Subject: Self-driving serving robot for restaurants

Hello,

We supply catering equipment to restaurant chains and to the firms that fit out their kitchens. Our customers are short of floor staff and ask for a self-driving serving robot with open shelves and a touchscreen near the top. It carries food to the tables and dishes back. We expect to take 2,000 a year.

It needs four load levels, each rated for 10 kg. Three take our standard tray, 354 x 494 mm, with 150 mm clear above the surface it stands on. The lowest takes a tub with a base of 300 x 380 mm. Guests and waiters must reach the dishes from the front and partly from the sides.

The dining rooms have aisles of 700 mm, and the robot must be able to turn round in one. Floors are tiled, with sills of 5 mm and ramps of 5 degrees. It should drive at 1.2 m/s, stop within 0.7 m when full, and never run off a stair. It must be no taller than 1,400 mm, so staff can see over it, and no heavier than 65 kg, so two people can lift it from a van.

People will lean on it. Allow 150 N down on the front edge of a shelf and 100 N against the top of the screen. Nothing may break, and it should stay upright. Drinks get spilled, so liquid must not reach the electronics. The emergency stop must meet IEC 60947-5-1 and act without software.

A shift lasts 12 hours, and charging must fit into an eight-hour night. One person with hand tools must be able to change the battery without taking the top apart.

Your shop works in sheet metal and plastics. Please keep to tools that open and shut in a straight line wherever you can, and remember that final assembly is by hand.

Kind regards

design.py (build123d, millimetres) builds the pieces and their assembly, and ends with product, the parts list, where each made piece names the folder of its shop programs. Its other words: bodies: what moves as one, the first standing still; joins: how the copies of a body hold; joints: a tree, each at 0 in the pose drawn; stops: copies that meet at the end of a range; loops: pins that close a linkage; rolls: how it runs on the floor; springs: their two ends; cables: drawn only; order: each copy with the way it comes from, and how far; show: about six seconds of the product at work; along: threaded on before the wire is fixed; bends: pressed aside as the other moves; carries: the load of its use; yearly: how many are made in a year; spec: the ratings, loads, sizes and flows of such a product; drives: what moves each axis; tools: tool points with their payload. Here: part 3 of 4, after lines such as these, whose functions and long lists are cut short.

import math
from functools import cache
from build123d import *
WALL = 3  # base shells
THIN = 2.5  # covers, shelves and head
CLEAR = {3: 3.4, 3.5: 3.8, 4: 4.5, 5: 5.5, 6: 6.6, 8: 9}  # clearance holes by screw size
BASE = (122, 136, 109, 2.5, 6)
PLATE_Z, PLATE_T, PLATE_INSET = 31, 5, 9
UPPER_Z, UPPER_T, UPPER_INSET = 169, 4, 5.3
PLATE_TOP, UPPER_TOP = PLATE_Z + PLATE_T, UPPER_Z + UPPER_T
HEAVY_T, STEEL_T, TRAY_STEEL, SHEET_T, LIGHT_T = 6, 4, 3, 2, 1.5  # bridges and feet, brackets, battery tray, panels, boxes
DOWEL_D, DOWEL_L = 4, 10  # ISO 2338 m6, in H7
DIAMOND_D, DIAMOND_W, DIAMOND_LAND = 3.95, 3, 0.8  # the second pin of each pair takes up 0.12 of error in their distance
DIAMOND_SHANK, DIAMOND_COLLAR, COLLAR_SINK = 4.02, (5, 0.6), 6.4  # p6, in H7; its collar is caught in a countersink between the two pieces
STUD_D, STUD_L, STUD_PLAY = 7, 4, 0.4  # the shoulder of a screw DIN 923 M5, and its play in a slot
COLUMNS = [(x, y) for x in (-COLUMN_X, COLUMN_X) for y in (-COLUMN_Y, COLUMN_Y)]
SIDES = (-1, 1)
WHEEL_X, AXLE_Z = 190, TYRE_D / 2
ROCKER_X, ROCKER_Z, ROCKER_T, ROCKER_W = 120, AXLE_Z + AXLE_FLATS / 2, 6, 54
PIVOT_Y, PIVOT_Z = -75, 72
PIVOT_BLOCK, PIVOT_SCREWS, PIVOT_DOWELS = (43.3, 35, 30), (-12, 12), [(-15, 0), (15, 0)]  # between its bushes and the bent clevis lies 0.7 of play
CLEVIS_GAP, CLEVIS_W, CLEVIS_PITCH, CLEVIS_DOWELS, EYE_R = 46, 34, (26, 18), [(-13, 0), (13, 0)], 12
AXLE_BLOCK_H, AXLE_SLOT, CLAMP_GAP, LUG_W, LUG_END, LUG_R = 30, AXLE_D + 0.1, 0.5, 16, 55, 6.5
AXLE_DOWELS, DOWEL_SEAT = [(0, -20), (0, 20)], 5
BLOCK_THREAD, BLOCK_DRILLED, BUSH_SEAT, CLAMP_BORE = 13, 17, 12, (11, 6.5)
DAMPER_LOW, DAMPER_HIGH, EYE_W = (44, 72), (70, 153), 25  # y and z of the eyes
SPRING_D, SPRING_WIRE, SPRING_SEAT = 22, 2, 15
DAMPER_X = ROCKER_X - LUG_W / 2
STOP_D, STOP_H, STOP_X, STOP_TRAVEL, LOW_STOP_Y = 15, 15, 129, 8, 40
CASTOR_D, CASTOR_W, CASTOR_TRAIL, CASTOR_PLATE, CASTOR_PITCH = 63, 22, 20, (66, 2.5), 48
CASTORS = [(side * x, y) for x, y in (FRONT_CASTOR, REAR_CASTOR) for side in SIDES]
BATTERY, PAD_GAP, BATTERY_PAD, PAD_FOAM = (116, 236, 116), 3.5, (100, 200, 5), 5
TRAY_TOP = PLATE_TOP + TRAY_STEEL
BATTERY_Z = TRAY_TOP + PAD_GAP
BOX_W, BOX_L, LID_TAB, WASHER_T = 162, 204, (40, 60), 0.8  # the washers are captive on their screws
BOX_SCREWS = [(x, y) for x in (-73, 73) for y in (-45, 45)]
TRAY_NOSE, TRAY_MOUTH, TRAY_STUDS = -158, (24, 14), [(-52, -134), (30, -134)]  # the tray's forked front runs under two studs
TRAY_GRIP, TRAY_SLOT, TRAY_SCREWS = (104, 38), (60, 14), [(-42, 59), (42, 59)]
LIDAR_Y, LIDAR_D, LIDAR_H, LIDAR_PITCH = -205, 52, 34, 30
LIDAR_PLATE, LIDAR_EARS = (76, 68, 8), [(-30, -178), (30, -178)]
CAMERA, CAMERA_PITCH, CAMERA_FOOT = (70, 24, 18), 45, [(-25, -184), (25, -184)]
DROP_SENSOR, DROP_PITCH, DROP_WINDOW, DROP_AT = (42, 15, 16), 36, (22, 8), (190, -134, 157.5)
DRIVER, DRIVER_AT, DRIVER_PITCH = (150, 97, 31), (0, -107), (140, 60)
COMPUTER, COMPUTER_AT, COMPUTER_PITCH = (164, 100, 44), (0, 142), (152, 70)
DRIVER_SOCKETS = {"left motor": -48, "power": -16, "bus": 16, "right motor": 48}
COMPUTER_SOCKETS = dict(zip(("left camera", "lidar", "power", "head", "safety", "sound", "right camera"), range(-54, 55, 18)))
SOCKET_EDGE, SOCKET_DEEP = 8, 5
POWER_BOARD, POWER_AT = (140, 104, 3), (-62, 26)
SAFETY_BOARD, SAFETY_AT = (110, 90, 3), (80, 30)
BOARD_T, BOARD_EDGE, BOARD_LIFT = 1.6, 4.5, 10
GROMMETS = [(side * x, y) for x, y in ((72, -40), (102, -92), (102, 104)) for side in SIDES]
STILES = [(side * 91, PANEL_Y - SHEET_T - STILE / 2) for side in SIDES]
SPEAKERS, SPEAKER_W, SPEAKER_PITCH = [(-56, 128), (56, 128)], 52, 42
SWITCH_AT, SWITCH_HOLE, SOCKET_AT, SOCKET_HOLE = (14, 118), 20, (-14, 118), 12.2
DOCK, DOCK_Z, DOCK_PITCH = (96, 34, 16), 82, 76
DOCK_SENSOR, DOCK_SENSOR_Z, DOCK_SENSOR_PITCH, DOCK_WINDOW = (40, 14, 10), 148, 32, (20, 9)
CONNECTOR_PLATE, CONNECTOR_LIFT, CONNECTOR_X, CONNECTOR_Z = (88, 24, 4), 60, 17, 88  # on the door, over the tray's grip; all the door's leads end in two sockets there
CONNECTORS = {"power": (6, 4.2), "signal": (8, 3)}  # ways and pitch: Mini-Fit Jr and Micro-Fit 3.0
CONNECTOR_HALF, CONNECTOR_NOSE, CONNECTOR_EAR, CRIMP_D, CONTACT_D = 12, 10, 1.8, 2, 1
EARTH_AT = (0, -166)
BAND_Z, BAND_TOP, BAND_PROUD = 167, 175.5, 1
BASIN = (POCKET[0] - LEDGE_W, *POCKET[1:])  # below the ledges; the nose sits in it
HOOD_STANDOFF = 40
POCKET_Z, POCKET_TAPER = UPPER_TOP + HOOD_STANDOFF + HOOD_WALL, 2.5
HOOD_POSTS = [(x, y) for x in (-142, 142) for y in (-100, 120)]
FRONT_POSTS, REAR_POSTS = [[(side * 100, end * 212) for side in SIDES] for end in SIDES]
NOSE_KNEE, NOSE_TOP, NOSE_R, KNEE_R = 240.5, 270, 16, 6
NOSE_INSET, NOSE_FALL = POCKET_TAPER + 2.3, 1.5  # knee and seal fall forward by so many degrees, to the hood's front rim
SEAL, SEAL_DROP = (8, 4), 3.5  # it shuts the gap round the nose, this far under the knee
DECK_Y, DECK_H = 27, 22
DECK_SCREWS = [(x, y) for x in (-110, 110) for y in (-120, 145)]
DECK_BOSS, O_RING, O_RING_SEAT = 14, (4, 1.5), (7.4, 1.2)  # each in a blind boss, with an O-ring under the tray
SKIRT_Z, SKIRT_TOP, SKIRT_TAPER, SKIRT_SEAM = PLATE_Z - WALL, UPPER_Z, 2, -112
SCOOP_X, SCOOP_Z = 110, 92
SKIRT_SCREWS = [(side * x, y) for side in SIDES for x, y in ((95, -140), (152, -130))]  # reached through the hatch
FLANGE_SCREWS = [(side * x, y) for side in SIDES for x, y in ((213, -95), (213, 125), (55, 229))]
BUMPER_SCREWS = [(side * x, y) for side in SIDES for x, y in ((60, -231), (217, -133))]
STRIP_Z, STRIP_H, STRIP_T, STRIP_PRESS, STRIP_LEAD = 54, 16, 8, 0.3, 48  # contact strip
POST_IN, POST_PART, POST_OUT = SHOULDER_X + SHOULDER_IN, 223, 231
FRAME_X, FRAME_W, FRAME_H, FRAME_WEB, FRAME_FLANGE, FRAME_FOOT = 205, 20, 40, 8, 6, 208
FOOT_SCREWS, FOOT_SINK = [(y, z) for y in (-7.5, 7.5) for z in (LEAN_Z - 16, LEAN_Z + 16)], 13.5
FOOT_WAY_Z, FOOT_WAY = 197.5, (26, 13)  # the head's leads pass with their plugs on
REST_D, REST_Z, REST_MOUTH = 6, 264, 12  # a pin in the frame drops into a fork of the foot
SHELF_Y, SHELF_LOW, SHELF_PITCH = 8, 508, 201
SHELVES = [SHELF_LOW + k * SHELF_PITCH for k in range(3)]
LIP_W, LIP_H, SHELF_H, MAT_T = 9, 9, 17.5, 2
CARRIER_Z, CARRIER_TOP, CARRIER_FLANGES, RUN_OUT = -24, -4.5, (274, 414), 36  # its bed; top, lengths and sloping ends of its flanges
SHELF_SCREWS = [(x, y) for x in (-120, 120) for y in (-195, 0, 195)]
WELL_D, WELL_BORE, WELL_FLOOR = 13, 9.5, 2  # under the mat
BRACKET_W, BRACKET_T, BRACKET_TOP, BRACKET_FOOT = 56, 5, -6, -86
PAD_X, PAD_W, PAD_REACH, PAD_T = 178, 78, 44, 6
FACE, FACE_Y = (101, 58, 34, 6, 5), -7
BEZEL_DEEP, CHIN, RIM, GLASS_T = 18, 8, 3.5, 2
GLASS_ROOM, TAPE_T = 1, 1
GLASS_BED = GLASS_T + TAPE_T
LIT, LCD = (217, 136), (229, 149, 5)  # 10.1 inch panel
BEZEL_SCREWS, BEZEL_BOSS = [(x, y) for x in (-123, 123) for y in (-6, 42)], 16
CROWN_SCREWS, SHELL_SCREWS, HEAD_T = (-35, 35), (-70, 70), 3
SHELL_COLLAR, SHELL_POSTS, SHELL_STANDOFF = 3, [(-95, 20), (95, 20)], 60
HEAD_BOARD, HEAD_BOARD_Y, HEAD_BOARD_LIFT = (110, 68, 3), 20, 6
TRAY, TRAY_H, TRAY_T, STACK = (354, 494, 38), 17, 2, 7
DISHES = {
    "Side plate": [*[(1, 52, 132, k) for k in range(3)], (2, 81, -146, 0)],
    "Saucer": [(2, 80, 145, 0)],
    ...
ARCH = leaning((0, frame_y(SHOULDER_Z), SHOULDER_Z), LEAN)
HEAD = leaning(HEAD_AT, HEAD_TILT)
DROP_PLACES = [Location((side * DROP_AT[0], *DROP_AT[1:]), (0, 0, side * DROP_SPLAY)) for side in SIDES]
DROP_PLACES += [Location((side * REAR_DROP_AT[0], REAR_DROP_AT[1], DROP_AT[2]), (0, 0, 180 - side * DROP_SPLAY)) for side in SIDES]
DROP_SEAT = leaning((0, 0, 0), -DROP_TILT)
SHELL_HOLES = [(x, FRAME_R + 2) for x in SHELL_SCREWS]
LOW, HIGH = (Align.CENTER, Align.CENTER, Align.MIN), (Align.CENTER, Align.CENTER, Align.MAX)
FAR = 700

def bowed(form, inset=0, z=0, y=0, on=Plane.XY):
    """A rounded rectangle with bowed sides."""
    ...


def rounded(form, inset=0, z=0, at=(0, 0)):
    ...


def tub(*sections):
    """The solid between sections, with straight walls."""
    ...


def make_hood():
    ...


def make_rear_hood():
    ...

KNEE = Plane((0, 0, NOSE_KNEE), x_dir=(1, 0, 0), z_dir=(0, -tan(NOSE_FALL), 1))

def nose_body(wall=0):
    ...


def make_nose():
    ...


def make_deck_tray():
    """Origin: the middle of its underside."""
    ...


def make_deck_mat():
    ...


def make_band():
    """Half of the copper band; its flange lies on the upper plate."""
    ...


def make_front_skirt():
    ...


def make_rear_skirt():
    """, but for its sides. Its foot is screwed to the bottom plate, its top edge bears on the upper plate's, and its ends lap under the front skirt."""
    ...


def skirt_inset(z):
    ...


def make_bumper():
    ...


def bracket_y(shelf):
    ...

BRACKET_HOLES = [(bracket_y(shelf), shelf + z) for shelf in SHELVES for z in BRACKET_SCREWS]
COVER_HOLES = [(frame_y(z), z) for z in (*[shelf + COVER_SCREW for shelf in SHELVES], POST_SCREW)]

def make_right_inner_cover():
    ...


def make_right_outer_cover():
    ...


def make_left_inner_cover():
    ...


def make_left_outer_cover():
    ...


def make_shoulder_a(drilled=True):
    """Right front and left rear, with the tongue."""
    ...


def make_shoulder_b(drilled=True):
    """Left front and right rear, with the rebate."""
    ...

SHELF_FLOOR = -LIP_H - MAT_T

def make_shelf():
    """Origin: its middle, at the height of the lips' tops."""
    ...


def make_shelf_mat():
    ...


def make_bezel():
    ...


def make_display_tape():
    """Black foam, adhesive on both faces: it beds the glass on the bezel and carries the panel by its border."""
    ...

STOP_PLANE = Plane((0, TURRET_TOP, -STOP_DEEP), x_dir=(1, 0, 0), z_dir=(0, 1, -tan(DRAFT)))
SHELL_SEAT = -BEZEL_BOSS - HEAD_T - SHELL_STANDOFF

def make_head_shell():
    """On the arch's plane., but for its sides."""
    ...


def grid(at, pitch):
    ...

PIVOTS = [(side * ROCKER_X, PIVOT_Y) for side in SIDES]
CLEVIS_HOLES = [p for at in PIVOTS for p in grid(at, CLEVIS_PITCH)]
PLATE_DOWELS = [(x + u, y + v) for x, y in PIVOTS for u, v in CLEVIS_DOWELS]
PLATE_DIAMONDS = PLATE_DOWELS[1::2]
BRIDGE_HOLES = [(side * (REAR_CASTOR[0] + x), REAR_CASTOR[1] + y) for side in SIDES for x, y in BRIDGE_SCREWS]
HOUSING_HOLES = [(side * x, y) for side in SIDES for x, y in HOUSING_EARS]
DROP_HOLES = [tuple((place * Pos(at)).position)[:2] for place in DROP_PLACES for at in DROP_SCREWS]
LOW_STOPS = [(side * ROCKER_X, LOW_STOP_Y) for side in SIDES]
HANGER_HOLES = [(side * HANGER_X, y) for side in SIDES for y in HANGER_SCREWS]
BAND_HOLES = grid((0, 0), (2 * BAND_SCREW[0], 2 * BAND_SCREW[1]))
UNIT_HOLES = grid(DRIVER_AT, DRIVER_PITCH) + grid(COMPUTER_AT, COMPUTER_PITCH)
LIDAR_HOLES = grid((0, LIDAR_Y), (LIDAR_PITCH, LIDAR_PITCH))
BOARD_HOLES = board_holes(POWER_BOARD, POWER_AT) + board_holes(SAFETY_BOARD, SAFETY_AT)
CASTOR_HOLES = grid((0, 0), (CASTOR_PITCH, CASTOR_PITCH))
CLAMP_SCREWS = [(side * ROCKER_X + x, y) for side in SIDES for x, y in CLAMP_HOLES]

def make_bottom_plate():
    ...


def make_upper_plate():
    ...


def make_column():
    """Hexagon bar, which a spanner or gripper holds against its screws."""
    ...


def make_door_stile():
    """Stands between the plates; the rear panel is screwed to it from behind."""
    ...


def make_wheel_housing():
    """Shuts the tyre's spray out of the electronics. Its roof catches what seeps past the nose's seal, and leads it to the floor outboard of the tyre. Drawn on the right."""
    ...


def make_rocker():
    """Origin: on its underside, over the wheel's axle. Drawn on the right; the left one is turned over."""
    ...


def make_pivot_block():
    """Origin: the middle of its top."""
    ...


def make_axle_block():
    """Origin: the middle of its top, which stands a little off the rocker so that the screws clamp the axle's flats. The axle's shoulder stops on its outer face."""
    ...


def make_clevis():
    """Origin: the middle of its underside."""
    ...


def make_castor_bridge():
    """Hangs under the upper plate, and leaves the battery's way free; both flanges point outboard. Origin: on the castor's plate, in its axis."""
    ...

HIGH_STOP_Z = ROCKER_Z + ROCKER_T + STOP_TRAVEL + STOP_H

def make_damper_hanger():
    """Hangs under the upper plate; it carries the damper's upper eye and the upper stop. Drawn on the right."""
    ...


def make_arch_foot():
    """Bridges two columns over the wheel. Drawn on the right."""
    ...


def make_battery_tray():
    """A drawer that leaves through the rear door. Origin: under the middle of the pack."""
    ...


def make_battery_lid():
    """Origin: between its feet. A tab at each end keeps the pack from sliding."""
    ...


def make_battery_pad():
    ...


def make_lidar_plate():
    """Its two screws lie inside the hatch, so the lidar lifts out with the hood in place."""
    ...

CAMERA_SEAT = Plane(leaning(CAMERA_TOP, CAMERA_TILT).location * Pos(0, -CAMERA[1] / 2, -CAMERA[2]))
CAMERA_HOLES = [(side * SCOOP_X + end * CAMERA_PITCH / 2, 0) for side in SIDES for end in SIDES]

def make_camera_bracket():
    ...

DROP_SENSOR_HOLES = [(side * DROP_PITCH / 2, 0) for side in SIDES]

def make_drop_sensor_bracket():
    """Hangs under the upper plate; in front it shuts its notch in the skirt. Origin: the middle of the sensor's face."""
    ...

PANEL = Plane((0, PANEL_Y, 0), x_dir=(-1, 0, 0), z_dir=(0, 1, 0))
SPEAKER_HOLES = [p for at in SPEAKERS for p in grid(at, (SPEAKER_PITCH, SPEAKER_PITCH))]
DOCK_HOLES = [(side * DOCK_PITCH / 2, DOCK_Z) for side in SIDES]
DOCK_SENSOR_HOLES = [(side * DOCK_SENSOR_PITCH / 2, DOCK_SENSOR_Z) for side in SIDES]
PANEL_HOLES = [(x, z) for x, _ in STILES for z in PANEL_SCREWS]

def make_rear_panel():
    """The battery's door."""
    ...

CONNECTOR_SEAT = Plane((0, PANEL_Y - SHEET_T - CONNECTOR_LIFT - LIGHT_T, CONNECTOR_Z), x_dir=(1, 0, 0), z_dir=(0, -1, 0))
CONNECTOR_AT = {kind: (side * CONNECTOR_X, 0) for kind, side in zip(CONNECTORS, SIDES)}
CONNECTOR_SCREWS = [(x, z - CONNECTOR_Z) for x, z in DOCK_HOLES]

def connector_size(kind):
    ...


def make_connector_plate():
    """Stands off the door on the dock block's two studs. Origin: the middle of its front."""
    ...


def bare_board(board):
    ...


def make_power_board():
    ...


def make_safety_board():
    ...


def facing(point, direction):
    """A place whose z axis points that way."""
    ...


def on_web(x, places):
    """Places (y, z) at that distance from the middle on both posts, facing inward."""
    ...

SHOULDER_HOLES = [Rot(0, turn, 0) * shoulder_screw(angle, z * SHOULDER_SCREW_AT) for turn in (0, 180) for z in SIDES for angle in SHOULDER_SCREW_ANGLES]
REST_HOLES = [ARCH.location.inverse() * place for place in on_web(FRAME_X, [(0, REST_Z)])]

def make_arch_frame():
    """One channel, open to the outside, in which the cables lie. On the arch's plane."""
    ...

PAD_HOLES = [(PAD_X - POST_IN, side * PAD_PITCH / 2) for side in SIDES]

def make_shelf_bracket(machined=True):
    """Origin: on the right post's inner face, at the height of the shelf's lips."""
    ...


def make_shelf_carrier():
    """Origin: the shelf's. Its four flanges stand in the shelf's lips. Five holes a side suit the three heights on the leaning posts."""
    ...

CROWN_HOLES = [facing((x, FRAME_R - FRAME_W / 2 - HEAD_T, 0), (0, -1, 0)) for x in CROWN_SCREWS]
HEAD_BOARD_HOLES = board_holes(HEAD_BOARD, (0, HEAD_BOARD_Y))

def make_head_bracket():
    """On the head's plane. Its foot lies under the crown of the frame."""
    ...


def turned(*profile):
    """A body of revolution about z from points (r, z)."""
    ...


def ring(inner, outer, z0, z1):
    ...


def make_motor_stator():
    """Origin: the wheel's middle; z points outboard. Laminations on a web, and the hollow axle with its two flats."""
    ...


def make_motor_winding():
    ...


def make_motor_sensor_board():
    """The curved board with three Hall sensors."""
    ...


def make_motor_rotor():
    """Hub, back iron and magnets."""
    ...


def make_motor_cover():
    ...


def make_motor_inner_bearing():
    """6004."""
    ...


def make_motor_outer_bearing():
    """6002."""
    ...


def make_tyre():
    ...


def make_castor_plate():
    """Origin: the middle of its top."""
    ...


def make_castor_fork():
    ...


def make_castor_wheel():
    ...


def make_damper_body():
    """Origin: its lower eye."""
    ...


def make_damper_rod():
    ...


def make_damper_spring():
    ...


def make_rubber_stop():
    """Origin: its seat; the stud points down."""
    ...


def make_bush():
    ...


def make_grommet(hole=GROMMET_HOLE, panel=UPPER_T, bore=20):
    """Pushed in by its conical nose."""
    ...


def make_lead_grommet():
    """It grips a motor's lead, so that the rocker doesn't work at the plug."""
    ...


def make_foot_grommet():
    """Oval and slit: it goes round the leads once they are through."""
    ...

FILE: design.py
BATTERY_LEAD, BATTERY_DATA = (36, BATTERY[1] / 2 + 8, 92), (-36, BATTERY[1] / 2 + 8, 60)


def make_battery():
    with BuildPart() as pack:
        Box(*BATTERY, align=LOW)
        fillet(pack.edges(), 4)
        for at, size in ((BATTERY_LEAD, 20), (BATTERY_DATA, 12)):  # keyed sockets
            with Locations(facing(at, (0, 1, 0))):
                Box(size, size, 9, align=HIGH)
    return pack.part


def make_lidar():
    """Origin: its base; it hangs head down."""
    with BuildPart() as lidar:
        r = LIDAR_D / 2
        add(turned((0, 0), (r, 0), (r, -9), (r - 1, -9), (r - 3, 2 - LIDAR_H), (r - 5, -LIDAR_H), (0, -LIDAR_H)))
        with GridLocations(LIDAR_PITCH, LIDAR_PITCH, 2, 2):
            Hole(1.5, 6)
        Box(12, 7, SOCKET_DEEP, align=HIGH, mode=Mode.SUBTRACT)  # keyed socket
    return lidar.part


def make_camera():
    """Origin: the middle of its back."""
    w, h, deep = CAMERA
    with BuildPart() as camera:
        extrude(rounded((w, h, 8)), deep)
        with Locations((0, 0, deep)), GridLocations(19, 0, 3, 1):  # two imagers and the projector
            Cylinder(4.5, 2, mode=Mode.SUBTRACT)
            Cylinder(3, 1.4, align=HIGH)
        with GridLocations(CAMERA_PITCH, 0, 2, 1):
            Cylinder(1.5, 12, mode=Mode.SUBTRACT)
    return camera.part


def make_drop_sensor():
    """Origin: the middle of its face, which lies behind its bracket."""
    w, h, deep = DROP_SENSOR
    with BuildPart() as sensor:
        extrude(rounded((w, h, 3)), -deep)
        with GridLocations(12, 0, 2, 1):  # emitter and receiver
            Cylinder(3.5, 2, mode=Mode.SUBTRACT)
        with Locations(*DROP_SENSOR_HOLES):
            Hole(1.5, 6)
        with Locations((0, -h / 2, -deep / 2)):  # keyed socket
            Box(10, 2 * SOCKET_DEEP, 6, mode=Mode.SUBTRACT)
    return sensor.part


def make_dock_sensor():
    """Origin: the middle of its face, which lies behind the rear panel."""
    w, h, deep = DOCK_SENSOR
    with BuildPart() as sensor:
        extrude(rounded((w, h, 3)), -deep)
        with GridLocations(9, 0, 2, 1):  # beacon receiver and range finder
            Cylinder(3, 2, mode=Mode.SUBTRACT)
        with GridLocations(DOCK_SENSOR_PITCH, 0, 2, 1):
            Hole(1.5, 6)
        with Locations((0, 0, -deep)):  # keyed socket
            Box(12, 6, SOCKET_DEEP, align=LOW, mode=Mode.SUBTRACT)
    return sensor.part


def boxed_unit(size, pitch, sockets, width):
    """A finned case on a mounting flange, with a row of keyed sockets in its top."""
    w, length, h = size
    with BuildPart() as unit:
        extrude(rounded((w, length, 3)), 3)
        with Locations(*grid((0, 0), pitch)):
            Hole(CLEAR[4] / 2)
        Box(pitch[0] - 14, length, h, align=LOW)
        with Locations((0, SOCKET_EDGE, h)), GridLocations(8, 0, int(pitch[0] / 8) - 3, 1):
            Box(4, length - 2 * SOCKET_EDGE, 6, align=HIGH, mode=Mode.SUBTRACT)
        with Locations(*[(x, SOCKET_EDGE - length / 2, h) for x in sockets.values()]):
            Box(width, 10, SOCKET_DEEP, align=HIGH, mode=Mode.SUBTRACT)
    return unit.part


def make_motor_driver():
    return boxed_unit(DRIVER, DRIVER_PITCH, DRIVER_SOCKETS, 22)


def make_computer():
    return boxed_unit(COMPUTER, COMPUTER_PITCH, COMPUTER_SOCKETS, 15)


def make_display_computer():
    w, length, _ = HEAD_BOARD
    with BuildPart() as board:
        add(bare_board(HEAD_BOARD))
        with Locations((0, 0, BOARD_T)):
            Box(30, 30, 9, align=LOW)  # processor with its heat sink
            with GridLocations(w - 18, 22, 2, 2):  # keyed sockets
                Box(16, 16, 11, align=LOW)
    return board.part


def make_display_glass():
    with BuildPart() as glass:
        extrude(bowed(FACE, RIM + GLASS_ROOM, 0, FACE_Y), -GLASS_T)
    return glass.part


def make_display_panel():
    with BuildPart() as panel:
        Box(*LCD, align=HIGH)
    return panel.part


def make_speaker():
    """Origin: the front of its flange; basket and magnet stand up."""
    with BuildPart() as speaker:
        extrude(rounded((SPEAKER_W, SPEAKER_W, 5)), 2)
        with Locations(*grid((0, 0), (SPEAKER_PITCH, SPEAKER_PITCH))):
            Hole(CLEAR[3] / 2)
        add(turned((0, 2), (24, 2), (16, 18), (20, 18), (20, 32), (0, 32)))
        add(turned((0, 0), (22, 0), (7, 10), (0, 7)), mode=Mode.SUBTRACT)
    return speaker.part


def make_power_switch():
    with BuildPart() as switch:
        r = SWITCH_HOLE / 2
        add(turned((0, -14), (r - 0.4, -14), (r - 0.4, -6), (r + 0.4, -SHEET_T - 0.1), (r - 0.1, -SHEET_T - 0.1), (r - 0.1, 0), (11.5, 0), (11, 2), (8.3, 2), (7, 4.4), (0, 4.4)))
        with Locations((0, 0, -14)), GridLocations(0, 7, 1, 2):
            Box(4.8, 0.8, 8, align=HIGH)
    return switch.part


def make_charge_socket():
    with BuildPart() as socket:
        add(turned((0, -14), (6, -14), (6, 0), (6.9, 0), (6.9, 2), (3.15, 2), (3.15, -8), (1.2, -8), (1.2, 0), (0, 0)))
        with Locations((0, 0, -14)), GridLocations(0, 4, 1, 3):
            Box(2.2, 0.4, 4.5, align=HIGH)
    return socket.part


def make_dock_block():
    with BuildPart() as block:
        extrude(rounded((*DOCK[:2], 5)), DOCK[2] - 0.5)
        with GridLocations(DOCK[0] / 2, 0, 2, 1), Locations((0, 0, DOCK[2] - 1.5)):
            add(make_dock_pad(), mode=Mode.SUBTRACT)
        with GridLocations(DOCK_PITCH, 0, 2, 1):
            Cylinder(2, 18, mode=Mode.SUBTRACT)
        Cylinder(5.8, 6, align=HIGH)  # the lead's outlet
    return block.part


def make_dock_pad():
    with BuildPart() as pad:
        extrude(rounded((32, 24, 3)), 1.5)
        extrude(rounded((36, 28, 3)), -1)  # moulded in
    return pad.part


def connector_ways(kind):
    ways, pitch = CONNECTORS[kind]
    return GridLocations(pitch, pitch, ways // 2, 2)


def door_socket(kind):
    """Origin: the plate's front; the plug comes from +z. Two sprung ears hold it in the plate."""
    w, h = connector_size(kind)
    ear = [(0, 7), (0, 5), (0.9, 4.5), (0.9, -LIGHT_T - 2), (3.5, -LIGHT_T - 2), (3.5, -LIGHT_T), (CONNECTOR_EAR, -LIGHT_T), (CONNECTOR_EAR, 0), (CONNECTOR_EAR + 0.6, 0)]
    with BuildPart() as socket:
        Box(w, h, 2 * CONNECTOR_HALF)
        with BuildSketch(Plane.XZ):
            Polygon(*[(w / 2 + x, z) for x, z in ear], (w / 2 + 1, 7), align=None)
            mirror(about=Plane.YZ)
        extrude(amount=h / 2 - 1, both=True)
        with BuildSketch(Plane.YZ):  # catch
            Polygon((h / 2, 7), (h / 2 + 0.8, 7), (h / 2, 10), align=None)
        extrude(amount=1.5, both=True)
        with Locations((0, 0, CONNECTOR_HALF)):
            Box(w - 1.8, h - 1.8, CONNECTOR_NOSE, align=HIGH, mode=Mode.SUBTRACT)
        with connector_ways(kind):
            Cylinder(CRIMP_D / 2, FAR, mode=Mode.SUBTRACT)
    return socket.part

def door_plug(kind):
    """Plugged in, with the socket's origin. It has the shrouded contacts, and a thumb on its latch frees it."""
    w, h = connector_size(kind)
    end = CONNECTOR_HALF + CONNECTOR_NOSE
    latch = [(-1, end - 5), (1, end - 5), (1, 7), (0.2, 7), (0.2, 6), (1, 4), (2, 4), (2, end), (1, end), (1, end - 3), (-1, end - 3)]
    with BuildPart() as plug:
        with Locations((0, 0, CONNECTOR_HALF)):
            Box(w - 2, h - 2, 2 * CONNECTOR_NOSE)
        with BuildSketch(Plane.YZ):
            Polygon(*[(h / 2 + y, z) for y, z in latch], align=None)
        extrude(amount=2, both=True)
        with connector_ways(kind):
            Cylinder(CRIMP_D / 2, FAR, mode=Mode.SUBTRACT)
    return plug.part


def door_pins(kind):
    """Crimped to the door's leads."""
    with BuildPart() as pins:
        with connector_ways(kind):
            add(turned((0, -CONNECTOR_HALF), (CRIMP_D / 2, -CONNECTOR_HALF), (CRIMP_D / 2, 0), (CONTACT_D / 2, 0), (CONTACT_D / 2, CONNECTOR_NOSE - 1), (0, CONNECTOR_NOSE)))
    return pins.part


def door_contacts(kind):
    """Crimped to the harness; they end inside the plug, out of a finger's reach."""
    mouth, end = CONNECTOR_HALF - CONNECTOR_NOSE + 2, CONNECTOR_HALF + CONNECTOR_NOSE
    with BuildPart() as contacts:
        with connector_ways(kind):
            add(turned((0, end), (CRIMP_D / 2, end), (CRIMP_D / 2, mouth), (CONTACT_D / 2, mouth), (CONTACT_D / 2, CONNECTOR_HALF), (0, CONNECTOR_HALF)))
    return contacts.part


def make_nose_seal():
    """Stuck round the nose, and drawn as it is before the hood squeezes it."""
    h, t = SEAL
    with BuildPart() as seal:
        add(tub(*[bowed(BASIN, NOSE_INSET + 0.25 - t, z, on=KNEE) for z in (-SEAL_DROP - h, -SEAL_DROP)]))
        add(nose_body(), mode=Mode.SUBTRACT)
    return seal.part


def make_o_ring():
    bore, cord = O_RING
    with BuildPart() as seal:
        Torus((bore + cord) / 2, cord / 2)
    return seal.part


def make_contact_strip():
    with BuildPart() as strip:
        ends = [(z, skirt_inset(z)) for z in (STRIP_Z - STRIP_H / 2, STRIP_Z + STRIP_H / 2)]
        add(tub(*[bowed(BASE, inset - STRIP_T, z) for z, inset in ends]))
        add(tub(*[bowed(BASE, inset - 0.02, z) for z, inset in ends]), mode=Mode.SUBTRACT)
        split(bisect_by=Plane.XZ.offset(8 - SKIRT_SEAM), keep=Keep.TOP)
    return strip.part


def make_stop_body():
    """Origin: the panel's front. 16 mm emergency stop."""
    return turned((0, -9.5), (8, -9.5), (8, 0), (10, 0), (10, 4), (9, 5), (6.7, 5), (6.7, 0), (0, 0))


def make_stop_head():
    with BuildPart() as head:
        add(turned((0, 4.2), (6.55, 4.2), (6.55, 13), (15, 13), (15, 27), (0, 27)))
        fillet(head.edges().group_by(Axis.Z)[-1], 7)
    return head.part


def make_stop_contacts():
    with BuildPart() as contacts:
        extrude(rounded((20, 20, 2), z=-9.5), -6)
        with Locations((0, 0, -15.5)):
            Box(17.3, 17.8, 12.5, align=HIGH)
        with Locations((0, 0, -28)), GridLocations(8.8, 13.3, 2, 2):
            Box(2.8, 0.5, 6, align=HIGH)
    return contacts.part


def make_stop_nut():
    with BuildPart() as nut:
        add(ring(16, 20, -6, -2))
        with PolarLocations(10, 12):
            Cylinder(1, 20, mode=Mode.SUBTRACT)
    return nut.part


def make_earth_tag():
    with BuildPart() as tag:
        with BuildSketch():
            Circle(4.3)
            with Locations((0, -8)):
                Rectangle(4, 14)
            Circle(2.15, mode=Mode.SUBTRACT)
        extrude(amount=0.8)
    return tag.part


# ---------------------------------------------------------------- the load


def make_tray():
    with BuildPart() as tray:
        add(tub(rounded(TRAY, 12), rounded(TRAY, 3, TRAY_H - TRAY_T)))
        extrude(rounded(TRAY, 0, TRAY_H - TRAY_T), TRAY_T)
        add(tub(rounded(TRAY, 13, TRAY_T), rounded(TRAY, 4.5, TRAY_H)), mode=Mode.SUBTRACT)
    return tray.part


@cache
def plate(d):
    r, h = d / 2, d / 10
    foot = [(0.55 * r + x, z) for x, z in ((-5, 3), (-4, 0), (-1, 0), (0, 3))]
    return turned((0, 3), *foot, (0.66 * r, 3.5), (0.76 * r, h - 10), (r, h - 3), (r, h), (0.74 * r, h - 6.5), (0.65 * r, STACK), (0, STACK))


@cache
def mug(h):
    with BuildPart() as body:
        Cylinder(35, h, align=LOW)
        fillet(body.edges().group_by(Axis.Z)[0], 5)
        with Locations((-38, 0, h / 2)):
            Torus(0.32 * h, 4, rotation=(90, 0, 0))
        with Locations((0, 0, 5)):
            Cylinder(32, h, align=LOW, mode=Mode.SUBTRACT)
    return body.part


def make_bowl():
    return turned((0, 0), (22, 0), (36, 12), (44, 26), (48, 42), (45.5, 42), (41.5, 27), (34, 14), (21, 4), (0, 4))


# ---------------------------------------------------------------- fasteners: the head bears on z = 0, the shank points down


def socketed(d, length, head, key):
    """head: its profile from the shank outward and up."""
    with BuildPart() as screw:
        add(turned((0, -length), (d / 2 - 0.12 * d, -length), (d / 2, 0.12 * d - length), (d / 2, 0), *head, (0, head[-1][1])))
        with BuildSketch(Plane.XY.offset(head[-1][1])):
            RegularPolygon(key / 2, 6, major_radius=False)
        extrude(amount=-0.55 * head[-1][1], mode=Mode.SUBTRACT)
    return screw.part


@cache
def cap(d, length):
    """ISO 4762."""
    r, key = {5: (4.25, 4), 6: (5, 5)}[d]
    return socketed(d, length, [(r, 0), (r, 0.9 * d), (0.9 * r, d)], key)


@cache
def button(d, length):
    """ISO 7380."""
    r, key = {3: (2.85, 2), 4: (3.8, 2.5), 5: (4.75, 3), 6: (5.25, 4), 8: (7, 5)}[d]
    h = 0.55 * d
    return socketed(d, length, [(r, 0), (r, 0.15 * h), (0.9 * r, 0.4 * h), (0.68 * r, 0.76 * h), (0.46 * r, h)], key)


def countersunk(d, length):
    """ISO 10642; the origin is the top of its head."""
    with BuildPart() as screw:
        add(turned((0, -length), (0.38 * d, -length), (d / 2, 0.12 * d - length), (d / 2, -0.62 * d), (1.12 * d, 0), (0, 0)))
        with BuildSketch():
            RegularPolygon(d / 3, 6, major_radius=False)
        extrude(amount=-0.4 * d, mode=Mode.SUBTRACT)
    return screw.part


def make_stud():
    """DIN 923 M5; its shoulder ends on z = 0."""
    r = STUD_D / 2 - 0.02
    with BuildPart() as stud:
        add(turned((0, -7), (2, -7), (2.5, -6.5), (2.5, 0), (r, 0), (r, STUD_L), (5.5, STUD_L), (5.5, STUD_L + 2.7), (0, STUD_L + 2.7)))
        with Locations((0, 0, STUD_L + 2.7)):
            Box(12, 1.2, 1.3, align=HIGH, mode=Mode.SUBTRACT)
    return stud.part


@cache
def dowel(d, length):
    """ISO 2338; it stands on z = 0."""
    return turned((0, 0), (d / 2 - 0.2, 0), (d / 2, 0.7), (d / 2, length - 0.7), (d / 2 - 0.2, length), (0, length))


def make_diamond_pin():
    """It stands on its round shank; the lands of its head lie across the line to the dowel, which is x."""
    shank, r, land = DIAMOND_SHANK / 2, DIAMOND_D / 2, DIAMOND_LAND / 2
    with BuildPart() as body:
        add(turned((0, 0), (shank - 0.2, 0), (shank, 0.7), (shank, DOWEL_SEAT), (r, DOWEL_SEAT), (r, DOWEL_L - 1), (r - 0.4, DOWEL_L), (0, DOWEL_L)))
        with Locations((0, 0, DOWEL_SEAT)):
            Cylinder(DIAMOND_COLLAR[0] / 2, DIAMOND_COLLAR[1], align=HIGH)
        with BuildSketch(Plane.XY.offset(DOWEL_SEAT)):
            Circle(DOWEL_D)
            Polygon((DIAMOND_W / 2, 0), (land, r), (-land, r), (-DIAMOND_W / 2, 0), (-land, -r), (land, -r), align=None, mode=Mode.SUBTRACT)
        extrude(amount=DOWEL_L, mode=Mode.SUBTRACT)
    return body.part


@cache
def tapping(length, sunk=False):
    """3.5 mm, with a pan or a countersunk head."""
    head = [(1.75, -1.9), (3.65, 0), (0, 0)] if sunk else [(1.75, 0), (3.3, 0), (3.3, 1.7), (2.25, 2.9), (0, 2.9)]
    with BuildPart() as screw:
        add(turned((0, -length), (0.35, -length), (1.75, 2.8 - length), *head))
        with Locations((0, 0, head[-1][1])):
            for turn in (0, 90):
                Box(3.2, 0.7, 1.4, rotation=(0, 0, turn), align=HIGH, mode=Mode.SUBTRACT)
    return screw.part


@cache
def shoulder_bolt(d, length):
    """ISO 7379. Origin: the shoulder's end."""
    m, thread, neck, relief, head, h, key = {8: (6, 11, 4.58, 2.6, 13, 5.5, 4), 10: (8, 13, 6.25, 2.8, 16, 7, 5)}[d]
    r = d / 2 - 0.01
    with BuildPart() as screw:
        add(turned((0, -thread), (m / 2 - 0.6, -thread), (m / 2, 0.6 - thread), (m / 2, -relief), (neck / 2, -relief), (neck / 2, 0), (r - 0.3, 0), (r, 0.3), (r, length), (head / 2, length), (head / 2, length + h - 0.6), (head / 2 - 0.6, length + h), (0, length + h)))
        with BuildSketch(Plane.XY.offset(length + h)):
            RegularPolygon(key / 2, 6, major_radius=False)
        extrude(amount=-0.6 * h, mode=Mode.SUBTRACT)
    return screw.part


@cache
def nut(d, flats, h, collar=0):
    with BuildPart() as body:
        with BuildSketch():
            RegularPolygon(flats / 2, 6, major_radius=False)
        extrude(amount=h)
        if collar:
            add(turned((0, h), (0.47 * flats, h), (0.4 * flats, h + collar), (0, h + collar)))
        Cylinder(d / 2, FAR, mode=Mode.SUBTRACT)
    return body.part


@cache
def standoff(d, h, stud):
    with BuildPart() as body:
        with BuildSketch():
            RegularPolygon({3: 5.5, 4: 7}[d] / 2, 6, major_radius=False)
        extrude(amount=h)
        Cylinder(d / 2, stud, align=HIGH)
        with Locations((0, 0, h)):
            Hole(d / 2, min(2 * d, h - 1.5))
    return body.part


# ---------------------------------------------------------------- places; of a pair, the first is on the left

FLIP = Rot(180, 0, 0)


def down(points, z, on=Plane.XY):
    """Places for screws that point down."""
    return [on.location * Pos(x, y, z) for x, y in points]


def up(points, z, on=Plane.XY):
    return [place * FLIP for place in down(points, z, on)]


def about(centres, points):
    return [(cx + x, cy + y) for cx, cy in centres for x, y in points]


HANDED = [Rot(0, 0, 180), Rot(0, 0, 0)]
ROCKERS = [(side * ROCKER_X, 0) for side in SIDES]
ROCKER_PLACES = [Pos(-ROCKER_X, 0, ROCKER_Z + ROCKER_T) * Rot(0, 180, 0), Pos(ROCKER_X, 0, ROCKER_Z)]
FOOT_WAYS = [Plane((side * (FRAME_X - HEAVY_T), 0, FOOT_WAY_Z), x_dir=(0, 1, 0), z_dir=(-side, 0, 0)).location for side in SIDES]
WHEELS = [Plane((side * WHEEL_X, 0, AXLE_Z), x_dir=(0, side, 0), z_dir=(side, 0, 0)).location for side in SIDES]
DAMPER_WAY = (Vector(0, *DAMPER_HIGH) - Vector(0, *DAMPER_LOW)).normalized()
DAMPERS = [Plane((side * (DAMPER_X - EYE_W / 2), *DAMPER_LOW), x_dir=(1, 0, 0), z_dir=DAMPER_WAY) for side in SIDES]
DROP_SEATS = [Plane(place * DROP_SEAT.location) for place in DROP_PLACES]
DOOR = {kind: Plane(CONNECTOR_SEAT.location * Pos(at)) for kind, at in CONNECTOR_AT.items()}
BOARD_Z = UPPER_TOP + BOARD_LIFT
HEAD_BOARD_Z = -BEZEL_BOSS - HEAD_T - HEAD_BOARD_LIFT
STOP_SEAT = ARCH.location * STOP_PLANE.location
STOP_WAY = Plane(STOP_SEAT).z_dir
CARRIER_SCREWS = [Pos(side * PAD_X, bracket_y(shelf) + y, shelf + CARRIER_Z) for shelf in SHELVES for side in SIDES for _, y in PAD_HOLES]
LAID = {name: [Pos(x, y, SHELVES[k] - LIP_H + TRAY_T + n * STACK) for k, x, y, n in places] for name, places in DISHES.items()}

if __name__ == "__main__":
    rocker, pivot_block, axle_block, clevis, bridge, hanger, foot, column = make_rocker(), make_pivot_block(), make_axle_block(), make_clevis(), make_castor_bridge(), make_damper_hanger(), make_arch_foot(), make_column()
    stator, winding, sensors, rotor, cover, tyre = make_motor_stator(), make_motor_winding(), make_motor_sensor_board(), make_motor_rotor(), make_motor_cover(), make_tyre()
    inner_bearing, outer_bearing, bush, rubber_stop, pad, diamond_pin = make_motor_inner_bearing(), make_motor_outer_bearing(), make_bush(), make_rubber_stop(), make_battery_pad(), make_diamond_pin()
    castor_plate, castor_fork, castor_wheel = make_castor_plate(), make_castor_fork(), make_castor_wheel()
    damper, damper_rod, spring = make_damper_body(), make_damper_rod(), make_damper_spring()
    grommet, foot_grommet, camera, speaker, dock_pad = make_grommet(), make_foot_grommet(), make_camera(), make_speaker(), make_dock_pad()
    lead_grommet, arch_screw, stud, stile, housing, drop_sensor = make_lead_grommet(), countersunk(6, 16), make_stud(), make_door_stile(), make_wheel_housing(), make_drop_sensor()
    band, shoulder_a, shoulder_b, drop_bracket, o_ring = make_band(), make_shoulder_a(), make_shoulder_b(), make_drop_sensor_bracket(), make_o_ring()
    bracket, carrier, shelf, mat, tray = make_shelf_bracket(), make_shelf_carrier(), make_shelf(), make_shelf_mat(), make_tray()
    assembly = Compound(children=[
        Pos(0, 0, PLATE_Z) * make_bottom_plate(),  # Bottom plate-1
        Pos(0, 0, UPPER_Z) * make_upper_plate(),  # Upper plate-1
        *[place * column for place in down(COLUMNS, PLATE_TOP)],  # Column
        *[place * button(8, 20) for place in up(COLUMNS, PLATE_Z)],  # Lower column screw
        *[place * button(8, 25) for place in down(COLUMNS, UPPER_TOP + HEAVY_T)],  # Upper column screw
        *[place * stile for place in down(STILES, PLATE_TOP)],  # Door stile
        *[place * button(5, 16) for place in up(STILES, PLATE_Z) + down(STILES, UPPER_TOP)],  # Stile screw
        *[place * clevis for place in down(PIVOTS, PLATE_TOP)],  # Clevis
        *[place * dowel(DOWEL_D, DOWEL_L) for place in down(PLATE_DOWELS[::2], PLATE_Z)],  # Clevis dowel
        *[place * diamond_pin for place in down(PLATE_DIAMONDS, PLATE_Z)],  # Clevis diamond pin
        *[place * button(5, 10) for place in down(CLEVIS_HOLES, PLATE_TOP + STEEL_T)],  # Clevis screw
        *[facing((x + CLEVIS_GAP / 2, y, PIVOT_Z), (-1, 0, 0)) * shoulder_bolt(10, 50) for x, y in PIVOTS],  # Pivot screw
        *[facing((x + CLEVIS_GAP / 2 + STEEL_T, y, PIVOT_Z), (1, 0, 0)) * nut(8, 13, 6.8, 2.4) for x, y in PIVOTS],  # Pivot nut
        *[place * rubber_stop for place in down(LOW_STOPS, PLATE_TOP)],  # Lower stop
        *[place * rocker for place in ROCKER_PLACES],  # Rocker
        *[place * pivot_block for place in down(PIVOTS, ROCKER_Z)],  # Pivot block
        *[place * dowel(DOWEL_D, DOWEL_L) for place in down(about(PIVOTS, PIVOT_DOWELS[:1]), ROCKER_Z - DOWEL_SEAT)],  # Pivot dowel
        *[place * diamond_pin for place in down(about(PIVOTS, PIVOT_DOWELS[1:]), ROCKER_Z - DOWEL_SEAT)],  # Pivot diamond pin
        *[facing((x + end * PIVOT_BLOCK[0] / 2, y, PIVOT_Z), (end, 0, 0)) * bush for x, y in PIVOTS for end in SIDES],  # Bush
        *[place * cap(6, 16) for place in down(about(PIVOTS, [(0, y) for y in PIVOT_SCREWS]), ROCKER_Z + ROCKER_T)],  # Pivot block screw
        *[place * axle_block for place in down(ROCKERS, ROCKER_Z - CLAMP_GAP)],  # Axle block
        *[place * dowel(DOWEL_D, DOWEL_L) for place in down(about(ROCKERS, AXLE_DOWELS[:1]), ROCKER_Z - CLAMP_GAP - DOWEL_SEAT)],  # Axle dowel
        *[place * Rot(0, 0, 90) * diamond_pin for place in down(about(ROCKERS, AXLE_DOWELS[1:]), ROCKER_Z - CLAMP_GAP - DOWEL_SEAT)],  # Axle diamond pin
        *[place * cap(6, 30) for place in up(CLAMP_SCREWS, ROCKER_Z - CLAMP_GAP - AXLE_BLOCK_H + CLAMP_BORE[1])],  # Axle clamp screw
        *[place * stator for place in WHEELS],  # Motor stator
        *[place * winding for place in WHEELS],  # Motor winding
        *[place * sensors for place in WHEELS],  # Motor sensor board
        *[place * rotor for place in WHEELS],  # Motor rotor
        *[place * cover for place in WHEELS],  # Motor cover
        *[place * inner_bearing for place in WHEELS],  # Motor inner bearing
        *[place * outer_bearing for place in WHEELS],  # Motor outer bearing
        *[place * tyre for place in WHEELS],  # Tyre
        *[place.location * damper for place in DAMPERS],  # Damper body
        *[place.location * damper_rod for place in DAMPERS],  # Damper rod
        *[place.location * Pos(0, 0, SPRING_SEAT) * spring for place in DAMPERS],  # Damper spring
        *[place * shoulder_bolt(8, 25) for place in on_web(DAMPER_X, [DAMPER_LOW])],  # Lower damper screw
        *[place * shoulder_bolt(8, 25) for place in on_web(DAMPER_X, [DAMPER_HIGH])],  # Upper damper screw
        *[place * FLIP * nut(6, 10, 5.2, 1.8) for place in on_web(DAMPER_X + STEEL_T, [DAMPER_HIGH])],  # Damper nut
        *[turn * hanger for turn in HANDED],  # Damper hanger
        *[place * rubber_stop for place in up([(side * STOP_X, 0) for side in SIDES], HIGH_STOP_Z)],  # Upper stop
        *[place * button(4, 8) for place in down(HANGER_HOLES, UPPER_TOP)],  # Hanger screw
        *[place * turn * bridge for place, turn in zip(down(CASTORS[2:], ROCKER_Z), HANDED)],  # Castor bridge
        *[place * button(5, 10) for place in down(BRIDGE_HOLES, UPPER_TOP)],  # Bridge screw
        *[place * castor_plate for place in down(CASTORS, ROCKER_Z)],  # Castor plate
        *[place * castor_fork for place in down(CASTORS, ROCKER_Z)],  # Castor fork
        *[place * castor_wheel for place in down(CASTORS, ROCKER_Z)],  # Castor wheel
        *[place * button(6, 10) for place in up(about(CASTORS, CASTOR_HOLES), ROCKER_Z - CASTOR_PLATE[1])],  # Castor screw
        *[turn * housing for turn in HANDED],  # Wheel housing
        *[place * button(4, 6) for place in down(HOUSING_HOLES, UPPER_TOP + THIN)],  # Housing screw
        Pos(*EARTH_AT, PLATE_Z) * FLIP * make_earth_tag(),  # Earth tag-1
        Pos(*EARTH_AT, PLATE_Z - 0.8) * FLIP * button(4, 5),  # Earth screw-1
        *[place * stud for place in down(TRAY_STUDS, PLATE_TOP)],  # Tray stud
        Pos(0, 0, PLATE_TOP) * make_battery_tray(),  # Battery tray-1
        *[Pos(0, 0, z) * pad for z in (BATTERY_Z - PAD_GAP, BATTERY_Z + BATTERY[2] + PAD_GAP - PAD_FOAM)],  # Battery pad
        Pos(0, 0, BATTERY_Z) * make_battery(),  # Battery-1
        Pos(0, 0, TRAY_TOP) * make_battery_lid(),  # Battery lid-1
        *[place * ring(4.3, 9, 0, WASHER_T) for place in down(BOX_SCREWS, TRAY_TOP + LIGHT_T)],  # Lid washer
        *[place * button(4, 5) for place in down(BOX_SCREWS, TRAY_TOP + LIGHT_T + WASHER_T)],  # Lid screw
        *[place * button(4, 8) for place in down(TRAY_SCREWS, 0, PANEL)],  # Battery screw
        Location() * make_camera_bracket(),  # Camera bracket-1
        *[place * button(4, 6) for place in down(CAMERA_FOOT, PLATE_TOP + SHEET_T)],  # Camera bracket screw
        *[place * camera for place in down([(side * SCOOP_X, 0) for side in SIDES], 0, CAMERA_SEAT)],  # Depth camera
        *[place * button(3, 6) for place in up(CAMERA_HOLES, -SHEET_T, CAMERA_SEAT)],  # Camera screw
        *[place * drop_bracket for place in DROP_PLACES],  # Drop sensor bracket
        *[place * button(3, 6) for place in down(DROP_HOLES, UPPER_TOP)],  # Drop bracket screw
        *[seat.location * drop_sensor for seat in DROP_SEATS],  # Drop sensor
        *[place * button(3, 6) for seat in DROP_SEATS for place in down(DROP_SENSOR_HOLES, SHEET_T, seat)],  # Drop sensor screw
        Location() * make_rear_panel(),  # Rear panel-1
        *[place * button(4, 12) for place in down(PANEL_HOLES, 0, PANEL)],  # Panel screw
        *[place * speaker for place in up(SPEAKERS, -SHEET_T, PANEL)],  # Loudspeaker
        *[place * button(3, 8) for place in down(SPEAKER_HOLES, 0, PANEL)],  # Loudspeaker screw
        *[place * nut(3, 5.5, 2.4, 1.6) for place in up(SPEAKER_HOLES, -SHEET_T - 2, PANEL)],  # Loudspeaker nut
        PANEL.location * Pos(*SWITCH_AT) * make_power_switch(),  # Power switch-1
        PANEL.location * Pos(*SOCKET_AT) * make_charge_socket(),  # Charge socket-1
        PANEL.location * Pos(*SOCKET_AT, -SHEET_T) * FLIP * nut(12, 14, 4.3),  # Charge socket nut-1
        PANEL.location * Pos(0, DOCK_Z) * make_dock_block(),  # Dock block-1
        PANEL.location * Pos(-DOCK[0] / 4, DOCK_Z, DOCK[2] - 1.5) * dock_pad,  # Dock plus pad-1
        PANEL.location * Pos(DOCK[0] / 4, DOCK_Z, DOCK[2] - 1.5) * dock_pad,  # Dock minus pad-1
        *[place * standoff(4, CONNECTOR_LIFT, 8) for place in up(DOCK_HOLES, -SHEET_T, PANEL)],  # Door standoff
        CONNECTOR_SEAT.location * make_connector_plate(),  # Connector plate-1
        *[place * button(4, 8) for place in down(CONNECTOR_SCREWS, 0, CONNECTOR_SEAT)],  # Connector plate screw
        DOOR["power"].location * door_socket("power"),  # Door power socket-1
        DOOR["power"].location * door_pins("power"),  # Door power pins-1
        DOOR["power"].location * door_plug("power"),  # Door power plug-1
        DOOR["power"].location * door_contacts("power"),  # Door power contacts-1
        DOOR["signal"].location * door_socket("signal"),  # Door signal socket-1
        DOOR["signal"].location * door_pins("signal"),  # Door signal pins-1
        DOOR["signal"].location * door_plug("signal"),  # Door signal plug-1
        DOOR["signal"].location * door_contacts("signal"),  # Door signal contacts-1
        PANEL.location * Pos(0, DOCK_SENSOR_Z, -SHEET_T) * make_dock_sensor(),  # Dock sensor-1
        *[place * button(3, 6) for place in down(DOCK_SENSOR_HOLES, 0, PANEL)],  # Dock sensor screw
        *[place * lead_grommet for place in down(GROMMETS[:2], UPPER_TOP)],  # Lead grommet
        *[place * grommet for place in down(GROMMETS[2:], UPPER_TOP)],  # Grommet
        Pos(0, LIDAR_Y, UPPER_TOP) * make_lidar(),  # Lidar-1
        Pos(0, 0, UPPER_TOP) * make_lidar_plate(),  # Lidar plate-1
        *[place * button(3, 6) for place in down(LIDAR_HOLES, UPPER_TOP + SHEET_T)],  # Lidar screw
        *[place * button(4, 6) for place in down(LIDAR_EARS, UPPER_TOP + SHEET_T)],  # Lidar plate screw
        Pos(*DRIVER_AT, UPPER_TOP) * make_motor_driver(),  # Motor driver-1
        Pos(*COMPUTER_AT, UPPER_TOP) * make_computer(),  # Navigation computer-1
        *[place * button(4, 8) for place in down(UNIT_HOLES, UPPER_TOP + 3)],  # Unit screw
        *[place * standoff(3, BOARD_LIFT, 6) for place in down(BOARD_HOLES, UPPER_TOP)],  # Board standoff
        Pos(*POWER_AT, BOARD_Z) * make_power_board(),  # Power board-1
        Pos(*SAFETY_AT, BOARD_Z) * make_safety_board(),  # Safety board-1
        *[place * button(3, 6) for place in down(BOARD_HOLES, BOARD_Z + BOARD_T)],  # Board screw
        Location() * make_front_skirt(),  # Front skirt-1
        *[place * tapping(13) for place in down(SKIRT_SCREWS, UPPER_TOP)],  # Front skirt screw
        Location() * make_rear_skirt(),  # Rear skirt-1
        *[place * button(4, 6) for place in up(FLANGE_SCREWS, SKIRT_Z)],  # Rear skirt screw
        Location() * make_contact_strip(),  # Contact strip-1
        Location() * make_bumper(),  # Bumper-1
        *[place * stud for place in up(BUMPER_SCREWS, PLATE_Z)],  # Bumper screw
        *[turn * band for turn in HANDED],  # Band
        *[place * button(4, 6) for place in down(BAND_HOLES, BAND_TOP)],  # Band screw
        *[turn * foot for turn in HANDED],  # Arch foot
        *[place * foot_grommet for place in FOOT_WAYS],  # Foot grommet
        ARCH.location * make_arch_frame(),  # Arch frame-1
        *[ARCH.location * place * Pos(0, 0, -FRAME_WEB) * dowel(REST_D, FRAME_WEB + HEAVY_T) for place in REST_HOLES],  # Rest pin
        *[place * arch_screw for place in on_web(FRAME_X - HEAVY_T, FOOT_SCREWS)],  # Arch screw
        *[place * standoff(4, HOOD_STANDOFF, 8) for place in down(HOOD_POSTS + FRONT_POSTS + REAR_POSTS, UPPER_TOP)],  # Hood standoff
        Location() * make_hood(),  # Hood-1
        *[place * button(4, 8) for place in down(FRONT_POSTS, POCKET_Z)],  # Hood screw
        Location() * make_rear_hood(),  # Rear hood-1
        *[place * button(4, 8) for place in down(REAR_POSTS, POCKET_Z)],  # Rear hood screw
        Location() * make_nose(),  # Nose-1
        Location() * make_nose_seal(),  # Nose seal-1
        *[place * button(4, 12) for place in down(HOOD_POSTS, POCKET_Z + WALL)],  # Nose screw
        *[place * o_ring for place in down(DECK_SCREWS, NOSE_TOP - O_RING_SEAT[1] / 2)],  # Deck O-ring
        Pos(0, DECK_Y, NOSE_TOP) * make_deck_tray(),  # Deck tray-1
        *[place * tapping(13, True) for place in down(DECK_SCREWS, NOSE_TOP + WALL)],  # Deck screw
        Pos(0, DECK_Y, NOSE_TOP + WALL) * make_deck_mat(),  # Deck mat-1

        Location() * make_left_inner_cover(),  # Left inner cover-1
        Location() * make_right_inner_cover(),  # Right inner cover-1
        Location() * make_left_outer_cover(),  # Left outer cover-1
        Location() * make_right_outer_cover(),  # Right outer cover-1
        *[place * tapping(19) for place in on_web(FRAME_X - 3, COVER_HOLES)],  # Cover screw
        *[ARCH.location * Rot(0, turn, 0) * shoulder_a for turn in (0, 180)],  # Shoulder A
        *[ARCH.location * Rot(0, turn, 0) * shoulder_b for turn in (0, 180)],  # Shoulder B
        *[ARCH.location * place * Pos(0, 0, 0.05) * button(3, 10) for place in SHOULDER_HOLES],  # Shoulder screw
        *[Pos(side * POST_IN, bracket_y(z), z) * turn * bracket for side, turn in zip(SIDES, HANDED) for z in SHELVES],  # Shelf bracket
        *[place * button(5, 20) for place in on_web(POST_IN - BRACKET_T, BRACKET_HOLES)],  # Bracket screw
        *[Pos(0, SHELF_Y, z) * carrier for z in SHELVES],  # Shelf carrier
        *[place * button(4, 8) for place in CARRIER_SCREWS],  # Carrier screw
        *[Pos(0, SHELF_Y, z) * shelf for z in SHELVES],  # Shelf
        *[place * button(4, 5) for z in SHELVES for place in down(about([(0, SHELF_Y)], SHELF_SCREWS), z + CARRIER_Z + WELL_FLOOR)],  # Shelf screw
        *[Pos(0, SHELF_Y, z + SHELF_FLOOR) * mat for z in SHELVES],  # Shelf mat
        HEAD.location * make_head_bracket(),  # Head bracket-1
        *[ARCH.location * place * button(5, 10) for place in CROWN_HOLES],  # Crown screw
        HEAD.location * make_bezel(),  # Bezel-1
        HEAD.location * make_display_glass(),  # Display glass-1
        HEAD.location * Pos(0, 0, -GLASS_BED) * make_display_tape(),  # Display tape-1
        HEAD.location * Pos(0, 0, -GLASS_BED) * make_display_panel(),  # Display panel-1
        *[place * tapping(13) for place in up(BEZEL_SCREWS, -BEZEL_BOSS - HEAD_T, HEAD)],  # Bezel screw
        *[place * standoff(3, HEAD_BOARD_LIFT, 6) for place in up(HEAD_BOARD_HOLES, -BEZEL_BOSS - HEAD_T, HEAD)],  # Head standoff
        HEAD.location * Pos(0, HEAD_BOARD_Y, HEAD_BOARD_Z) * FLIP * make_display_computer(),  # Display computer-1
        *[place * button(3, 5) for place in up(HEAD_BOARD_HOLES, HEAD_BOARD_Z - BOARD_T, HEAD)],  # Head board screw
        *[place * standoff(4, SHELL_STANDOFF, 8) for place in up(SHELL_POSTS, -BEZEL_BOSS - HEAD_T, HEAD)],  # Shell standoff
        ARCH.location * make_head_shell(),  # Head shell-1
        *[place * button(4, 8) for place in up(SHELL_POSTS, SHELL_SEAT - THIN, HEAD)],  # Head seam screw
        *[place * button(4, 8) for place in up(SHELL_HOLES, -FRAME_H / 2 - THIN, ARCH)],  # Head shell screw
        STOP_SEAT * make_stop_body(),  # Stop button body-1
        STOP_SEAT * make_stop_head(),  # Stop button head-1
        STOP_SEAT * Pos(0, 0, 2 - THIN) * make_stop_nut(),  # Stop button nut-1
        STOP_SEAT * make_stop_contacts(),  # Stop button contacts-1
        *[Pos(0, SHELF_Y, z - LIP_H) * tray for z in SHELVES],  # Tray
        *[place * plate(240) for place in LAID["Dinner plate"]],  # Dinner plate
        *[place * plate(175) for place in LAID["Side plate"]],  # Side plate
        *[place * plate(180) for place in LAID["Saucer"]],  # Saucer
        *[place * mug(70) for place in LAID["Cup"]],  # Cup
        *[place * mug(95) for place in LAID["Mug"]],  # Mug
        *[place * make_bowl() for place in LAID["Bowl"]],  # Bowl
    ])


# ---------------------------------------------------------------- product


def xyz(point):
    return [round(v, 3) for v in Vector(point)]


def made(material, finish, *names):
    return {name: {"folder": name.lower().replace(" ", "_"), "material": material, "finish": finish} for name in names}


def standard(size, *names):
    return {name: {"bought": size, "finish": "blackened steel"} for name in names}


def bought(name, material, finish, grams, *threads, **more):
    return {"bought": name, "material": material, "finish": finish, "grams": grams, **({"threads": list(threads)} if threads else {}), **more}


def thread(male, d, pitch, z0, z1, at=(0, 0)):
    return {"male": male, "d": d, "pitch": pitch, "from": [*at, z0], "to": [*at, z1]}


def some(name, first, count=1):
    return [f"{name}-{first + k}" for k in range(count)]


def put(copies, way=None, travel=40):
    step = {"put": [copies] if isinstance(copies, str) else copies}
    return {**step, "from": xyz(way), "travel": travel} if way else step


def joint(name, on, at, axis, kind="hinge", **more):
    return {"name": name, "type": kind, "on": on, "moves": name, "at": xyz(at), "axis": xyz(axis), **more}


def meets(stop_y, stop_z, face_z):
    """The rocker's angle at which a face of it meets the far edge of a stop."""
    y, z = stop_y + STOP_D / 2 - 1 - PIVOT_Y, stop_z - PIVOT_Z
    return round(math.degrees(math.atan2(z, y) - math.asin((face_z - PIVOT_Z) / math.hypot(y, z))), 2)


SWING = [meets(LOW_STOP_Y, PLATE_TOP + STOP_H, ROCKER_Z - CLAMP_GAP - AXLE_BLOCK_H), meets(0, HIGH_STOP_Z - STOP_H, ROCKER_Z + ROCKER_T)]
X, Y, Z = Vector(1, 0, 0), Vector(0, 1, 0), Vector(0, 0, 1)
HANDS = list(zip((1, 2), SIDES, ("left", "right")))
CORNERS = ["front left", "front right", "rear left", "rear right"]
FIXED_MOTOR, TURNING_MOTOR = ("Motor stator", "Motor winding", "Motor sensor board"), ("Motor rotor", "Motor cover", "Motor inner bearing", "Motor outer bearing", "Tyre")
MOTOR = "hub motor 6.5 inch, brushless, 24 V 5 A, 5 N m, 180 rpm, with Hall sensors and 4096-count encoder"
CASTOR = "swivel castor, top plate 66 x 66, 63 x 22 polyurethane, 50 kg"
DAMPER = "coil-over damper, 69 to 97 between eyes of 8, spring 2 x 22 x 68, 2.5 N/mm"
STOP = "emergency stop button 16 mm, 30 mm head, twist release, 2 NC"
SOCKET = "charging socket 5.5 x 2.5, M12, 30 V 7 A"
DOCK_CONTACTS = "docking contact block, two poles, 30 V 10 A"
POWER_SOCKET, POWER_PLUG = [f"Mini-Fit Jr {half}, 6 ways, with crimp contacts, 9 A" for half in ("panel socket", "latching plug")]
SIGNAL_SOCKET, SIGNAL_PLUG = [f"Micro-Fit 3.0 {half}, 8 ways, with crimp contacts, 5 A" for half in ("panel socket", "latching plug")]
RUBBER_STOP = bought("rubber buffer 15 x 15, with one stud M4 x 10", "rubber", "black rubber", 6, thread(True, 4, 0.7, 0, -10))
DAMPER_SCREW = bought("shoulder screw 8 x 25, M6, ISO 7379, 12.9", "alloy steel 12.9", "blackened steel", 17, thread(True, 6, 1, -2.6, -11))
STUD = bought("slotted shoulder screw M5 x 4 x 7, DIN 923", "steel", "zinc steel", 4, thread(True, 5, 0.8, 0, -7))
PINS = ("dowel", "diamond pin")
DIAMOND_PIN = bought("diamond locating pin 4 x 10 with collar, shank p6, head 3.95, hardened", "steel", "blackened steel", 0.8)
LOAD = {place: f"{name}-{n}" for name, places in DISHES.items() for n, place in enumerate(places, 1)}
GREY, BLACK = "#45464a plastic", "#17181a plastic"


def spacer(d, pitch, h, stud, grams):
    name = f"brass standoff M{d} x {h}, with a stud of {stud}"
    return bought(name, "brass", "brass", grams, thread(True, d, pitch, 0, -stud), thread(False, d, pitch, h, h - min(2 * d, h - 1.5)))


def castor_steps(n):
    return [put([f"Castor {part}-{n}" for part in ("plate", "fork", "wheel")], -Z, 100), put(some("Castor screw", 4 * n - 3, 4), -Z, 100)]


def pivot_steps(n):
    """The block is pinned in before the wheel stands beside its nut."""
    return [
        {"group": f"pivot {n}", "steps": [put(f"Pivot block-{n}"), put(f"Bush-{2 * n - 1}", -X, 12), put(f"Bush-{2 * n}", X, 12), put([f"Pivot {kind}-{n}" for kind in PINS], Z, 10)]},
        put(f"@pivot {n}", Z),
        put(f"Pivot screw-{n}", -X, 66),
        put(f"Pivot nut-{n}", X, 11),
    ]


def rocker_steps(n, side):
    return [
        put(f"Rocker-{n}"),
        put([f"{part}-{n}" for part in FIXED_MOTOR + TURNING_MOTOR], -Z, 120),
        {"group": f"axle block {n}", "steps": [put(f"Axle block-{n}"), put([f"Axle {kind}-{n}" for kind in PINS], Z, 10)]},
        put(f"@axle block {n}", -Z),
        put(some("Axle clamp screw", 4 * n - 3, 4), -Z, 40),
        put([f"Damper {part}-{n}" for part in ("body", "rod", "spring")], Y),
        put(f"Lower damper screw-{n}", -side * X),
    ]


def deck_steps(n):
    """What hangs under one side of the upper plate is screwed on before the plate goes in."""
    return [
        {"group": f"hanger {n}", "steps": [put(f"Damper hanger-{n}"), put(f"Upper stop-{n}", -Z, 16)]},
        put(f"@hanger {n}", -Z),
        put(some("Hanger screw", 2 * n - 1, 2), Z, 12),
        {"group": f"rear castor {n}", "steps": [put(f"Castor bridge-{n}"), *castor_steps(n + 2)]},
        put(f"@rear castor {n}", -Z),
        put(some("Bridge screw", 4 * n - 3, 4), Z, 14),
        put(f"Wheel housing-{n}", Z),
        put(some("Housing screw", 2 * n - 1, 2), Z, 14),
    ]
